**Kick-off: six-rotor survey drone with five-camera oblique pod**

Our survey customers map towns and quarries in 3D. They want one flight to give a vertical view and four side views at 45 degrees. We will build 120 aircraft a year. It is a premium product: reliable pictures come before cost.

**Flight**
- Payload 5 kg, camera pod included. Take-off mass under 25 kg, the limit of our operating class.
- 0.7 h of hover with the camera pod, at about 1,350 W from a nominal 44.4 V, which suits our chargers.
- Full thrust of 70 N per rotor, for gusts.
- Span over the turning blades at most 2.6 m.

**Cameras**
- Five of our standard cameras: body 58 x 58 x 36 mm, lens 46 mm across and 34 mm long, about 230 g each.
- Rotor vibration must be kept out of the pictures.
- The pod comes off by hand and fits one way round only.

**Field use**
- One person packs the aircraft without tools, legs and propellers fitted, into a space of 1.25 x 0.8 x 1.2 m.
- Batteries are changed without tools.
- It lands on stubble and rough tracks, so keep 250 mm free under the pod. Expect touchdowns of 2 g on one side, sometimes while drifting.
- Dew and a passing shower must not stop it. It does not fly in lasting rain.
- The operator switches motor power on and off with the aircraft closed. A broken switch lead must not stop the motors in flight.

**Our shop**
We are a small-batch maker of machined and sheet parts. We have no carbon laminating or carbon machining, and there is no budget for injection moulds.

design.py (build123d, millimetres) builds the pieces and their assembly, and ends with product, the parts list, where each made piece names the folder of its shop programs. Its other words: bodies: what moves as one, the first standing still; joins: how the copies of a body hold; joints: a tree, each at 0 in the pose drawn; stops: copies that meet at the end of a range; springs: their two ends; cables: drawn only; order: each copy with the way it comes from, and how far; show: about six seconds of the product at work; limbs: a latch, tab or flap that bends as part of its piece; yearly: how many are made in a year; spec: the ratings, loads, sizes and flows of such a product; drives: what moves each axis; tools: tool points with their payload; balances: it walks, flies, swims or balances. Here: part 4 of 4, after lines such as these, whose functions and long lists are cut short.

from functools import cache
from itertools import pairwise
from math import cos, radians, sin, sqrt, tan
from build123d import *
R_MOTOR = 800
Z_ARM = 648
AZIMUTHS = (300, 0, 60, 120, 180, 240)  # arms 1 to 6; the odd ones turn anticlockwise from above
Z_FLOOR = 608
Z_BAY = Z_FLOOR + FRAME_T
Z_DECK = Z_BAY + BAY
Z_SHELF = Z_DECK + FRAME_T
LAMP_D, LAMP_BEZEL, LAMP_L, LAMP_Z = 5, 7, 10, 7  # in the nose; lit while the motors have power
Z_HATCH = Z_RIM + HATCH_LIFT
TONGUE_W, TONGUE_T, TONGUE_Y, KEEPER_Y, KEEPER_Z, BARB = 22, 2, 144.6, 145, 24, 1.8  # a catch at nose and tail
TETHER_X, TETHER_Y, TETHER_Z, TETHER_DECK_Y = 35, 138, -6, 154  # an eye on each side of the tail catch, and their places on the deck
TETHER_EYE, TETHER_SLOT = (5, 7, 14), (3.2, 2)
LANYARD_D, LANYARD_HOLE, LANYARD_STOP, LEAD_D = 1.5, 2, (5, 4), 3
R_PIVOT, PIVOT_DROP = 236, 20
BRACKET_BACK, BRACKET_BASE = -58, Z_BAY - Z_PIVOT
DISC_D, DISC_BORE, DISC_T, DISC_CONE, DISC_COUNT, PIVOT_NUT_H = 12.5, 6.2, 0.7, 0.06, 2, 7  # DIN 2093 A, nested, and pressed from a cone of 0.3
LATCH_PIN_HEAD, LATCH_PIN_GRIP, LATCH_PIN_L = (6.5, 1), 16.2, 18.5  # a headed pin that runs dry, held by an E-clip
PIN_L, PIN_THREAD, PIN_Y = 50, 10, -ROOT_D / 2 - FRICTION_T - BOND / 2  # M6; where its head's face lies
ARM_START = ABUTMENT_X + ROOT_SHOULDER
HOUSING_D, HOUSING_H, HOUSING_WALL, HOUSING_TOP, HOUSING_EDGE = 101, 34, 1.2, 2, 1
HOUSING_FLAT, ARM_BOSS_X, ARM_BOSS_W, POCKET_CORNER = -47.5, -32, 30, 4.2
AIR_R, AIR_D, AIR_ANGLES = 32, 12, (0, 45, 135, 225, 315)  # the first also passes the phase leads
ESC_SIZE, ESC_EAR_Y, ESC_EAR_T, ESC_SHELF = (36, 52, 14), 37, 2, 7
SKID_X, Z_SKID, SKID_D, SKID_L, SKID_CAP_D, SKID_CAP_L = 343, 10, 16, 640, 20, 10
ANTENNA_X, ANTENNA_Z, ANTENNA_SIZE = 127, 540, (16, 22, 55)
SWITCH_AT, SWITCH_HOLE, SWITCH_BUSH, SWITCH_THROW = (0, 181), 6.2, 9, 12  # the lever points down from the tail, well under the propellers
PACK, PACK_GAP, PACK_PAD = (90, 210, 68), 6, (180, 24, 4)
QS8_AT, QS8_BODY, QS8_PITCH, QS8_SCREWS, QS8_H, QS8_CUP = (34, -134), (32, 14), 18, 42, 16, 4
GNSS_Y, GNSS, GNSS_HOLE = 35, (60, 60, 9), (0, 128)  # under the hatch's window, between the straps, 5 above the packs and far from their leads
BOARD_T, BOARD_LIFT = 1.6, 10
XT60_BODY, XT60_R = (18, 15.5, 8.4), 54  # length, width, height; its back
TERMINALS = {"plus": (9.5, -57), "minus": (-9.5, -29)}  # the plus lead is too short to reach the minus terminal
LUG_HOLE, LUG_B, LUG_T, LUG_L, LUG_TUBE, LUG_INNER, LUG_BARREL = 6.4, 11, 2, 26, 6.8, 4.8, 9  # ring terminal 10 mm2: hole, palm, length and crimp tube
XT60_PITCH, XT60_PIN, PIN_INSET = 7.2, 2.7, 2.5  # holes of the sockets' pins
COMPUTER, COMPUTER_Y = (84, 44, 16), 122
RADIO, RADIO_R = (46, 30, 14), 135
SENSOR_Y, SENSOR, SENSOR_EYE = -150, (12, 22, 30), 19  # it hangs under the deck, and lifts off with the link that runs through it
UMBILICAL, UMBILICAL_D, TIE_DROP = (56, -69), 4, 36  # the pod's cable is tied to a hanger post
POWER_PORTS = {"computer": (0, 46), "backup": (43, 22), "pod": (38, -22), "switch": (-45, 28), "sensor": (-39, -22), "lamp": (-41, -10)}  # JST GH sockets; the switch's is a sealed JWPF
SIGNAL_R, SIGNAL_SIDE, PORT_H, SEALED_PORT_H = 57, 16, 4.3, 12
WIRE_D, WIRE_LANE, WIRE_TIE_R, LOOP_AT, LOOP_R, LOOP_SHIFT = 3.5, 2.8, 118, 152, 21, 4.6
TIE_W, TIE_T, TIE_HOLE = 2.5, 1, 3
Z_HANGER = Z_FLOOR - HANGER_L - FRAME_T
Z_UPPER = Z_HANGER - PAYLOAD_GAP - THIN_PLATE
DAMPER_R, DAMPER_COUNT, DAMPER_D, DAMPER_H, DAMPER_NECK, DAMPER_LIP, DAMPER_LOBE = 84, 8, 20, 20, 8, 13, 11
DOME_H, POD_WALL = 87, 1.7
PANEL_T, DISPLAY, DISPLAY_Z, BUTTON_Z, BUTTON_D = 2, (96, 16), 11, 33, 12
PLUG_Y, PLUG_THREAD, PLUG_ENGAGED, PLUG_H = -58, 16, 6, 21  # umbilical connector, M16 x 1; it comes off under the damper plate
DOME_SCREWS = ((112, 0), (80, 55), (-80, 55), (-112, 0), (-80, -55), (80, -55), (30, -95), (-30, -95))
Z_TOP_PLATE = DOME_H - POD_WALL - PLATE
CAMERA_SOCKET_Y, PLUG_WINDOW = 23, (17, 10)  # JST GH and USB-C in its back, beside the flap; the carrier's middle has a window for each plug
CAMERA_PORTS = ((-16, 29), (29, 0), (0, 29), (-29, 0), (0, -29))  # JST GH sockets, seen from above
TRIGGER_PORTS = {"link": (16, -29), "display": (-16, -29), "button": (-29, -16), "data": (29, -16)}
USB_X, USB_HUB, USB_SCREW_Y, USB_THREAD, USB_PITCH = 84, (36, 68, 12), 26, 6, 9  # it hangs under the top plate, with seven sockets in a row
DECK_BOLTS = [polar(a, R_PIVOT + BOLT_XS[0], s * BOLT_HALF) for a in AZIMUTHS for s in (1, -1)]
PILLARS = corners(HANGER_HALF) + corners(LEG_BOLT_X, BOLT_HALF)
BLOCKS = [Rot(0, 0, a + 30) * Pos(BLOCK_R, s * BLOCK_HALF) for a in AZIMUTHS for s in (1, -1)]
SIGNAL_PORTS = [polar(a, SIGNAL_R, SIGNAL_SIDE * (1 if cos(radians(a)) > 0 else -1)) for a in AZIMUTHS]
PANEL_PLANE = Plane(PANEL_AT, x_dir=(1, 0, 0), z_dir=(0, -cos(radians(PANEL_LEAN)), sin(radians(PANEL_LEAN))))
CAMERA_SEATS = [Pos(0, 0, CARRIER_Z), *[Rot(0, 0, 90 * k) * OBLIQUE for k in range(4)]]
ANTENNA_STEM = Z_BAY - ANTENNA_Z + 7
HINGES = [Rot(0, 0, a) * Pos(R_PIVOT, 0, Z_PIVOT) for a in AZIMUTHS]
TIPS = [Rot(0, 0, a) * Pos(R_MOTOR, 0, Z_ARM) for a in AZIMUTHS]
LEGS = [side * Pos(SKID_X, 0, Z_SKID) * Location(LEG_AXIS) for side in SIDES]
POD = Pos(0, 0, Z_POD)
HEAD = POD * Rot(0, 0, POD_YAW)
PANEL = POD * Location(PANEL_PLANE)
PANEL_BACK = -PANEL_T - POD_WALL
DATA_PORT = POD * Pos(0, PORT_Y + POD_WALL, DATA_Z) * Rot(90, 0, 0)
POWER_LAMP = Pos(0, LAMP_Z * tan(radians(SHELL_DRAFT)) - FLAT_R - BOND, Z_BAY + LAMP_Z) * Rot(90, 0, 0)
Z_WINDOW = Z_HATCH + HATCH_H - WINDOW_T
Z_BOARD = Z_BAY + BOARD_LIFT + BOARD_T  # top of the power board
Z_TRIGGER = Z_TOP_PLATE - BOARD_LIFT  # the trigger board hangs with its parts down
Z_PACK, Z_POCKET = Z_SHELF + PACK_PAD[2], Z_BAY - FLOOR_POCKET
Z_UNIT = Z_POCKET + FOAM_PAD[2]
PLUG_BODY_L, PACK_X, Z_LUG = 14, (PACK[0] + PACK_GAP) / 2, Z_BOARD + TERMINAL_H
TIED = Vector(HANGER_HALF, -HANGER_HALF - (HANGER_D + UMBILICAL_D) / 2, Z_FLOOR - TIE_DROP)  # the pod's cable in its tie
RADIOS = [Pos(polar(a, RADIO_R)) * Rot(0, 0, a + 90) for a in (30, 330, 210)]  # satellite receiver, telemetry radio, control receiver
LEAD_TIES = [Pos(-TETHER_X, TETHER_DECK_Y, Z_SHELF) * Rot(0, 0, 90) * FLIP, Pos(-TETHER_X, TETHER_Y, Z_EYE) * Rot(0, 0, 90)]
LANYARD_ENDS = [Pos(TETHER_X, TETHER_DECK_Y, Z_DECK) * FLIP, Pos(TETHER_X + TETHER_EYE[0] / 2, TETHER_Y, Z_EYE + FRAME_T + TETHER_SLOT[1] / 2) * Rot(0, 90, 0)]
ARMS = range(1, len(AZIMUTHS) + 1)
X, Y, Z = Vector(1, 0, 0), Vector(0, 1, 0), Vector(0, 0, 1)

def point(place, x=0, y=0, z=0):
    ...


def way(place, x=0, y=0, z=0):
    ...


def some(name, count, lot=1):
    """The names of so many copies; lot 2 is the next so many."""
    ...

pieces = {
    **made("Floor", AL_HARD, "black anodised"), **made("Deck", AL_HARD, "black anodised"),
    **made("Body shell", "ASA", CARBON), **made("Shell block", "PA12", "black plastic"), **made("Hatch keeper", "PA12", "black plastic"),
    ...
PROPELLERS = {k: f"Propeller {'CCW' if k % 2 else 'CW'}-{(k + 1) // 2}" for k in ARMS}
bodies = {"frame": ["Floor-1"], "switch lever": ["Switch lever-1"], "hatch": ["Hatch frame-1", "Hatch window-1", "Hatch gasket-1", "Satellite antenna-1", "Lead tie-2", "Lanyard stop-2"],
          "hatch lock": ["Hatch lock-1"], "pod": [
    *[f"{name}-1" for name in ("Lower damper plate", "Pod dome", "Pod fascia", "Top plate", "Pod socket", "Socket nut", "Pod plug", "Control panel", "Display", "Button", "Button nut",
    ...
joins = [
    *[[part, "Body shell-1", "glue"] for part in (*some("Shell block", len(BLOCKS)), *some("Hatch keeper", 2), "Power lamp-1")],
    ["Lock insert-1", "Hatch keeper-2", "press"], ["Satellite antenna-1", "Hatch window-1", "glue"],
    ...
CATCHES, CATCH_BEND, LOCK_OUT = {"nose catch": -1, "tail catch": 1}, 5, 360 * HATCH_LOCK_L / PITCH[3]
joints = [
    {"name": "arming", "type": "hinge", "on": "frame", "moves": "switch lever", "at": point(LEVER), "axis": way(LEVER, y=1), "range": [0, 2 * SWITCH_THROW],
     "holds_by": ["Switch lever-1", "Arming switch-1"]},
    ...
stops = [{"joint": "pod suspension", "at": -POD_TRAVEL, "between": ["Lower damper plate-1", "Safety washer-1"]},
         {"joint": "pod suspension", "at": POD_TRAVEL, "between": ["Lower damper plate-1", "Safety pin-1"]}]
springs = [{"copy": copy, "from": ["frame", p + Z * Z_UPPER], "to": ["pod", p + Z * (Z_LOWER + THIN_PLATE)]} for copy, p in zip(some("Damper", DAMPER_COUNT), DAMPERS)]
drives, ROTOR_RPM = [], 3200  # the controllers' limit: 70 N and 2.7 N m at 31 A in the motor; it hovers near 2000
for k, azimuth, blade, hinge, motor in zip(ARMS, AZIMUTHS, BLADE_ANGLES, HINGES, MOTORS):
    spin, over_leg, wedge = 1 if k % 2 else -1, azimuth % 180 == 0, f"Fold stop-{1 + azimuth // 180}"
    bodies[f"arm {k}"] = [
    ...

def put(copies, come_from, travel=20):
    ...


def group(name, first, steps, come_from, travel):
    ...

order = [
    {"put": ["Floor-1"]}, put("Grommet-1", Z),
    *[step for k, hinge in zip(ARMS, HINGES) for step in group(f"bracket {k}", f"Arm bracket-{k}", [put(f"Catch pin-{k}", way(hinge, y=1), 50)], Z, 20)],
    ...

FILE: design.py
for k, hinge in zip(ARMS, HINGES):
    out, left = way(hinge, x=1), way(hinge, y=1)
    order += [
        *group(f"arm {k}", f"Arm tube-{k}", [
            put(f"Arm root-{k}", -out, 50), put(f"Root key-{k}", Z), put(f"Friction washer-{2 * k}", left),
            put(f"Tip sleeve-{k}", out, 70), put([f"Sleeve rivet-{k}", f"Rivet mandrel-{k}"], -Z),
            put(f"Motor housing-{k}", out, 30), put(f"Tip key-{k}", Z), put([f"Motor base-{k}", f"Motor stator-{k}", *some("Motor bearing", 2, k), f"Motor bell-{k}"], Z), put(some("Motor screw", 4, k), -Z, 45),
            put(f"Speed controller-{k}", -Z, 35), put(some("Controller screw", 2, k), -Z, 35), put(f"Lamp cover-{k}", -Z), put(some("Cover screw", 4, k), -Z)], out, 60),
        *group(f"pivot {k}", f"Pivot pin-{k}", [put(f"Friction washer-{2 * k - 1}", left, PIN_L + 2)], -left, 2 * PIN_L),
        *[put(copy, left, 12) for copy in some("Pivot spring", DISC_COUNT, k)], put(f"Pivot nut-{k}", left, 12),
        put(f"Latch spring-{k}", Z), put(f"Arm latch-{k}", Z, 30), put(f"Latch pin-{k}", -left, LATCH_PIN_L + 1), put(f"Latch clip-{k}", Z, 10),
        put(f"Arm plug-{k}", out, 12), put(f"Hub seat-{k}", Z), put(some("Seat screw", 4, k), Z), put(some("Hub post", 4, k), Z)]
order += [
    *group("deck", "Deck-1", [put([*some("Battery guide", 2), *some("Battery pad", 2), *some("Battery socket", 2), "Grommet-2"], Z), put(some("Battery liner", 2), Z),
                              put([*some("Guide screw", 4), *some("Socket screw", 4), "Current sensor-1", "Lanyard stop-1"], -Z)], Z, 40),
    put(some("Deck screw", len(DECK_BOLTS + PILLARS)), Z),
    put(some("Main lug", 2), Z, 8), put(some("Lug washer", 2), Z, 40), put(some("Lug screw", 2), Z, 40),  # the lugs hang on the deck's leads, and are bolted down through its window
    {"put": [*some("Wire tie", len(ARMS)), "Lead tie-1"], "in_place": "tied"},
    *group("shell", "Body shell-1", [put([*some("Shell block", len(BLOCKS)), "Hatch keeper-1"], -Z, 30), *group("tail keeper", "Hatch keeper-2", [put("Lock insert-1", Z)], -Z, 30),
                                     put("Power lamp-1", -Y)], Z, 140), put(some("Shell screw", len(BLOCKS)), -Z),
]
for k, leg in zip((1, 2), LEGS):
    along, aft = way(leg, z=1), way(leg, y=1)
    order += [
        *group(f"leg {k}", f"Foot-{k}", [put(f"Skid-{k}", aft, SKID_L / 2 + 20), put(f"Skid cap-{2 * k - 1}", aft), put(f"Skid cap-{2 * k}", -aft),
                                         put(f"Leg tube-{k}", along, 80), put(f"Leg plug-{k}", along, 50)], -along, 40), put(f"Leg lock-{k}", aft)]
facing = PANEL_PLANE.z_dir
order += [
    put("Hanger plate-1", -Z), put(some("Hanger screw", 4), -Z),
    *group("pod", "Pod dome-1", [
        *group("fascia", "Pod fascia-1", [put("Control panel-1", facing, 30), put(some("Panel screw", 2), facing, 30), put(some("Panel nut", 2), -facing), put("Display-1", -facing),
                                          put("Button-1", facing, 30), put("Button nut-1", -facing), put("Data socket-1", Y)], Y - Z, 120),
        *group("top plate", "Top plate-1", [put(some("Trigger spacer", 4), -Z), put(some("Trigger spacer screw", 4), Z), put("Trigger board-1", -Z),
                                            put(some("Trigger board screw", 4), -Z), put("USB hub-1", -Z), put(some("USB hub screw", 2), Z)], -Z, 90),
        put(some("Dome screw", len(DOME_SCREWS)), Z), put(some("Dome nut", len(DOME_SCREWS)), -Z), put("Pod socket-1", Z), put("Socket nut-1", -Z),
        put(some("Pod post", 4), Z), put(some("Post foot screw", 4), -Z), put(some("Carrier rod", 4), -Z), put(some("Rod screw", 4), Z),
        *group("cameras", "Camera carrier-1", [step for k, seat in enumerate(CAMERA_SEATS, 1) for step in (
            put([f"Camera-{k}", f"Camera lens-{k}"], way(HEAD * seat, z=-1)), put(some("Camera screw", 4, k), way(HEAD * seat, z=1)))], -Z, 60),
        put(some("Bowl post", 4), -Z), *group("bowl", "Pod bowl-1", [put("Pod band-1", Z)], -Z, 110), put(some("Bowl screw", 4), -Z, 30),
        *group("suspension", "Lower damper plate-1", [
            put(some("Damper", DAMPER_COUNT), Z),
            *group("upper plate", "Upper damper plate-1", [put(some("Payload spacer", 4), Z), put(some("Payload screw", 4), -Z), put(some("Safety pin", 2), -Z),
                                                           put(some("Safety screw", 2), Z)], Z, 30),
            put(some("Safety washer", 2), -Z), put(some("Safety screw", 2, 2), -Z)], Z, 30),
        put(some("Post top screw", 4), Z, 50)], -Z, 30),
    put(some("Payload lock", 4), Z), {"put": ["Pod plug-1"], "path": [Z * (PLUG_ENGAGED + 0.5), Y * -70]}, {"put": ["Cable tie-1"], "in_place": "tied"},
    *[put([f"Battery-{k}", f"Battery handle-{k}"], Z, 90) for k in (1, 2)], {"put": some("Battery strap", 2), "in_place": "threaded"}, put(some("Battery plug", 2), Z, 15),
    *group("hatch", "Hatch frame-1", [put("Hatch window-1", Z), put("Hatch gasket-1", -Z, 35), put("Satellite antenna-1", -Z),
                                      put("Lanyard stop-2", X), {"put": ["Lead tie-2"], "in_place": "tied"}], Z, 40), put("Hatch lock-1", Z),
]
for k in ARMS:  # the propellers go on last, once each motor has been seen to turn the right way
    order += [put(PROPELLERS[k], Z, 35), put(f"Hub cap-{k}", Z), put(some("Cap screw", 4, k), Z, 40)]

RED, DARK, GREY = "red silicone", "black silicone", "grey plastic"
Z_PORT, Z_LOOP = Z_BOARD + PORT_H, (Z_BAY + Z_DECK) / 2


def cable(d, finish, leaves, arrives, *runs):
    """Each run is a body, a place and points there; between its ends the cable heads along the circle through each point and its neighbours."""
    stations = [(body, point(place, *p)) for body, place, points in runs for p in points]
    chords = [(b - a) / (b - a).length ** 2 for (_, a), (_, b) in pairwise(stations)]
    headings = [leaves, *[(a + b).normalized() for a, b in pairwise(chords)], arrives]
    return {"d": d, "finish": finish, "through": [[body, at, heading] for (body, at), heading in zip(stations, headings)]}


def inboard(d, finish, leaves, arrives, *points):
    return cable(d, finish, leaves, arrives, ("frame", Pos(), points))


def in_pod(d, leaves, start, between, port):
    return cable(d, GREY, leaves, Z, ("pod", Pos(), [start]), ("pod", HEAD, [*between, (*port, Z_TRIGGER - BOARD_T - PORT_H)]))


def to_hub(leaves, start, between, socket):
    return cable(2.5, DARK, leaves, Z, ("pod", Pos(), [start]), ("pod", HEAD, between), ("pod", POD, [(USB_X - 8, socket * USB_PITCH, Z_TOP_PLATE - USB_HUB[2])]))


def arm_wire(k, d, finish, leaves, start, lane):
    """From the power board through its tie and service loop, bracket, root and tube to the speed controller."""
    tied = [(WIRE_TIE_R + x, lane - LOOP_SHIFT, Z_DECK - WIRE_D / 2) for x in (-TIE_W, 0, TIE_W)]
    turn = [(LOOP_AT + LOOP_R * sin(radians(45 * q)), lane + LOOP_SHIFT * (q / 4 - 1), Z_LOOP + LOOP_R * cos(radians(45 * q))) for q in range(9)]
    side = Rot(0, 0, AZIMUTHS[k - 1])
    return cable(d, finish, way(side, *leaves), way(side, x=1), ("frame", side, [*start, *tied, *turn, (R_PIVOT + BRACKET_BACK, lane + LOOP_SHIFT / 2, Z_ARM + 3)]),
                 (f"arm {k}", side, [(r, lane, Z_ARM) for r in (R_PIVOT + ARM_START, R_MOTOR + HOUSING_FLAT, R_MOTOR - ESC_SIZE[0] / 2)]))


# Rails
#   44.4 V (50.4 full), 38 A in hover, 157 A peak: two 300 A packs in series, QS8 plugs, 8 AWG to lugs on the power board; the link between the packs passes the 200 A Hall sensor.
#     The board's four transistors switch the minus lead. A fifth first charges the rail through 4.7 ohm, so that they close fully, 0.2 s later, on some 3 V.
#     Pulling a battery plug cuts everything too.
#   12 V, 10 mA, straight from the packs: the latch and driver of those gates. Both boards are lacquered against dew.
#   44.4 V, 26 A peak, six times: 30 A fuse and XT60 on the power board, 14 AWG pair through the arm to its 60 A speed controller, three phases to the motor.
#     Each controller is set to 3200 rpm, 32 A in the motor and 26 A from this rail, whatever the throttle and the charge.
#   12 V, 2 A: converter with its own fuse before and behind it, pod cable to the trigger board, which feeds five cameras, the display at 5 V and its own logic at 3.3 V.
#   5 V, 2 A, twice: two converters, each with its own fuse and lead to the flight computer, which runs on either and feeds satellite receiver, compass and both radios.
#     The first also feeds the Hall sensor and the power lamp.
# Signals
#   Six throttles: flight computer, harness, power board, twisted pair through the arm to its speed controller. The motors have no brake and no encoder.
#   Arming switch: its two contacts set and clear the latch; cleared, that cuts every drive. A bounce, a broken lead or a wet one in flight leaves the power on.
#     It is thrown with the hatch shut. The motors then start only on the pilot's radio command, and he stops them so before he comes near.
#   Hall sensor: power board, which divides its 5 V to 3 V, harness, flight computer. Shutter and exposure mark, both at 3.3 V: harness, pod cable, trigger board, one lead a camera.
#   Exposures and settings: a USB lead from each camera, and one from the trigger board, to the hub, and one from there to the data socket.
cables = []
x, y = QS8_AT
pin, z_cup, z_lead = QS8_PITCH / 2, Z_SHELF - QS8_CUP, Z_LUG + LUG_TUBE / 2
for s, finish, (x_lug, y_lug) in zip((1, -1), (RED, DARK), TERMINALS.values()):
    cables += [inboard(6, lead, -Y, -Z, (s * x + dx, -PACK[1] / 2, Z_PACK + 56), (s * x + dx, y, Z_SHELF + QS8_H + PLUG_BODY_L)) for dx, lead in ((-pin, RED), (pin, DARK))]
    cables.append(inboard(6, finish, -Z, Y, (s * (x - pin), y, z_cup), (s * 22, y + 10, z_lead + 8), (s * 14, y + 32, z_lead), (x_lug, y_lug + LUG_B / 2 - LUG_L, z_lead)))
z_eye = Z_DECK - SENSOR_EYE
link = [(x + pin, y, z_cup), (x + 3, y - 5, z_eye + 3), (22, SENSOR_Y + 3, z_eye), (7, SENSOR_Y, z_eye)]
cables.append(inboard(6, RED, -Z, Z, *[(s * dx, dy, z) for s in (1, -1) for dx, dy, z in link[::s]]))
for k, azimuth, port, tip in zip(ARMS, AZIMUTHS, SIGNAL_PORTS, TIPS):
    plug, across = XT60_R + XT60_BODY[0] + PLUG_BODY_L, port.rotate(Axis.Z, -azimuth).Y
    cables += [arm_wire(k, WIRE_D, finish, (1, 0, 0), [(plug, s * XT60_PITCH / 2, Z_BOARD + XT60_BODY[2] / 2)], s * WIRE_LANE) for s, finish in ((1, RED), (-1, DARK))]
    cables.append(arm_wire(k, 2, GREY, (0, 0, 1), [(SIGNAL_R, across, Z_PORT), (SIGNAL_R + 12, across / 2, Z_ARM), (plug + 10, -LOOP_SHIFT, Z_DECK - 6)], 0))
    cables += [cable(2.5, DARK, way(tip, x=1), Z, (f"arm {k}", tip, [(ESC_SIZE[0] / 2, lane, 0), (AIR_R, lane, HOUSING_H / 2 - HOUSING_TOP), (AIR_R, lane, HOUSING_H / 2 + 7)]))
               for lane in (-3, 0, 3)]
z_top, z_low, z_high = Z_UNIT + RADIO[2], Z_BAY + 6, Z_DECK - 6
cables += [
    inboard(2.5, GREY, Y, -Z, (0, SENSOR_Y + SENSOR[1] / 2, z_high), (-6, -110, z_high), (-24, -70, z_high), (-36, -38, z_high - 4), (*POWER_PORTS["sensor"], Z_PORT)),
    inboard(2, RED, Y, -Z, point(POWER_LAMP, z=-LAMP_L), (0, -150, Z_BAY + 6), (0, -118, Z_BAY + 14), (-2, -92, z_high - 8), (-18, -66, z_high - 2), (-32, -26, z_high - 4), (*POWER_PORTS["lamp"], Z_PORT)),
    inboard(5, DARK, Z, -Z, (0, COMPUTER_Y - 18, Z_UNIT + COMPUTER[2]), (0, 75, z_high - 2), (*POWER_PORTS["computer"], Z_PORT)),
    inboard(2.5, RED, Z, -Z, (14, COMPUTER_Y - 18, Z_UNIT + COMPUTER[2]), (12, 78, z_high - 2), (30, 40, z_high - 2), (*POWER_PORTS["backup"], Z_PORT)),
    inboard(2.5, RED, Z, -Z, (*SWITCH_AT, Z_BAY + 15), (-8, 164, Z_ARM - 8), (-18, 110, Z_ARM - 6), (-14, 72, z_high - 2), (-32, 42, z_high - 2), (*POWER_PORTS["switch"], Z_BOARD + SEALED_PORT_H)),
    inboard(4, GREY, way(RADIOS[0], x=1), -X, point(RADIOS[0], RADIO[0] / 2, 0, z_low), (86, 100, z_low), (62, 104, z_low), (COMPUTER[0] / 2, COMPUTER_Y - 14, z_low)),
    # the lanyard, of sheathed stainless wire rope, and the antenna's lead lie slack behind the packs
    cable(LANYARD_D, DARK, -X, -Z, ("hatch", LANYARD_ENDS[1], [(0, 0, LANYARD_STOP[1]), (0, 0, -TETHER_EYE[0] - 1)]),
          ("frame", Pos(0, 0, Z_SHELF), [(18, 134, 58), (34, 132, 46), (72, 132, 42), (82, 136, 30), (70, 144, 20), (44, 152, 14), (TETHER_X, TETHER_DECK_Y, 3)]),
          ("frame", LANYARD_ENDS[0], [(0, 0, LANYARD_STOP[1])])),
    cable(LEAD_D, DARK, Y, -Z, ("hatch", Pos(0, 0, Z_WINDOW - GNSS[2] / 2), [(-20, GNSS_Y + GNSS[1] / 2, 0), (-26, 100, 0), (-TETHER_X + 1, 120, -5)]),
          ("hatch", LEAD_TIES[1], [(x, 0, -LEAD_D / 2) for x in (-4, 4)]),
          ("frame", Pos(0, 0, Z_SHELF), [(-42, 149, 60), (-62, 140, 54), (-88, 126, 50), (-94, 120, 40), (-80, 118, 34), (-20, 118, 40), (10, 120, 38), (18, 130, 30), (4, 146, 26), (-14, 162, 22),
                                         (-26, 172, 12), (-TETHER_X + 1, 168, 4)]),
          ("frame", LEAD_TIES[0], [(x, 0, -LEAD_D / 2) for x in (4, -4)]),
          ("frame", Pos(), [(-30, 138, Z_SHELF + 8), (-12, GNSS_HOLE[1], Z_SHELF + 16), (*GNSS_HOLE, Z_SHELF + 3), (*GNSS_HOLE, Z_DECK - 3), (14, 122, Z_ARM - 6), (52, 106, Z_ARM - 12),
                            (92, 86, Z_ARM - 8), point(RADIOS[0], 10, 0, z_top)]))]
for s, radio_at in ((1, RADIOS[1]), (-1, RADIOS[2])):
    cables += [
        inboard(4, GREY, way(radio_at, y=1), Y, point(radio_at, 0, RADIO[1] / 2, z_low), (s * 94, -42, z_low), (s * 98, 0, z_low), (s * 84, 52, z_low), (s * 48, 76, z_low),
                (s * 32, COMPUTER_Y - COMPUTER[1] / 2, z_low)),
        inboard(2, DARK, Z, way(radio_at, x=-s), (s * ANTENNA_X, 0, ANTENNA_Z + ANTENNA_STEM), (s * 120, -8, Z_BAY + 18), (s * 120, -24, Z_BAY + 16), (s * 134, -33, Z_BAY + 11),
                point(radio_at, s * RADIO[0] / 2, 0, Z_BAY + 9))]
cables += [
    cable(UMBILICAL_D, DARK, Z, -X, ("frame", Pos(), [(*POWER_PORTS["pod"], Z_PORT), (52, -30, Z_ARM), (66, -52, Z_ARM - 4), (*UMBILICAL, Z_BAY + 6), (*UMBILICAL, Z_FLOOR - 4),
                                                     TIED + Z * 4, TIED, TIED - Z * 4, (*UMBILICAL, Z_HANGER + 8), (*UMBILICAL, Z_UPPER)]),
          ("pod", POD, [(47, -67, DOME_H + 19), (22, PLUG_Y, DOME_H + 17)])),
    in_pod(3, -Z, point(POD, 0, PLUG_Y, DOME_H - 10), [(16, -44, 52)], TRIGGER_PORTS["link"]),
    in_pod(2.5, -facing, point(PANEL, -20, DISPLAY_Z, PANEL_BACK - 6), [(0, -80, 52), (-12, -44, 50)], TRIGGER_PORTS["display"]),
    in_pod(2.5, -facing, point(PANEL, 0, BUTTON_Z, -14), [(-4, -70, 60), (-24, -32, 52)], TRIGGER_PORTS["button"]),
    in_pod(2.5, -Z, point(POD, USB_X - 8, -USB_PITCH, Z_TOP_PLATE - USB_HUB[2]), [(66, 4, 57), (42, -11, 54)], TRIGGER_PORTS["data"]),
    *[in_pod(3, way(HEAD * seat, z=1), point(HEAD * seat, 0, CAMERA_SOCKET_Y), [], port) for seat, port in zip(CAMERA_SEATS, CAMERA_PORTS)],
    to_hub(Y, point(DATA_PORT, z=-10), [(52, -115, 26), (74, -66, 42), (83, -22, 53)], -3),
    *[to_hub(way(HEAD * seat, z=1), point(HEAD * seat, 0, -CAMERA_SOCKET_Y), between, socket) for seat, (between, socket) in zip(CAMERA_SEATS, (
        ([(3, -20, 18), (20, -2, 32), (54, 26, 46)], 1), ([(56, -14, 37), (66, 10, 48)], 0), ([(30, 56, 38), (56, 54, 50)], 3), ([(-44, 21, 33), (0, 17, 38), (52, 33, 52)], 2),
        ([(-10, -55, 38), (48, -54, 45), (71, -22, 52)], -2)))]]

product = {
    "name": "Six-rotor survey drone with five-camera oblique pod",
    "yearly": 120,
    "pieces": pieces, "bodies": bodies, "joins": joins, "joints": joints, "stops": stops, "springs": springs, "drives": drives, "order": order, "cables": cables,
    "limbs": [{"name": name, "of": "Hatch frame-1", "box": [[-TONGUE_W, s * TONGUE_Y - 3, -KEEPER_Z - 10], [TONGUE_W, s * TONGUE_Y + 3, -0.5]],
               "at": [0, s * (TONGUE_Y - TONGUE_T / 2), Z_HATCH - 0.5], "axis": X * -s, "range": [0, CATCH_BEND]} for name, s in CATCHES.items()],
    "tools": [{"on": "Hanger plate-1", "at": [0, 0, Z_HANGER], "payload_kg": 5}],  # the pod is part of that load
    "balances": True,
    "show": [{"move": {f"rotor {k}": 360 for k in ARMS}, "seconds": 1.5},
             {"move": {"pod suspension": -2, **{f"rotor {k}": 1440 for k in ARMS}}, "seconds": 1.5, "steady": True},
             {"move": {"pod suspension": 2, **{f"rotor {k}": 2520 for k in ARMS}}, "seconds": 1.5, "steady": True},
             {"move": {"pod suspension": 0, **{f"rotor {k}": 3240 for k in ARMS}}, "seconds": 1.5}],
    "spec": {"grams": 17400, "volts": 44.4, "watts": 1690, "run_hours": 0.7,
             "loads": [{"on": "Motor housing-1", "newtons": 70, "way": Z}]},  # one rotor's full thrust
}
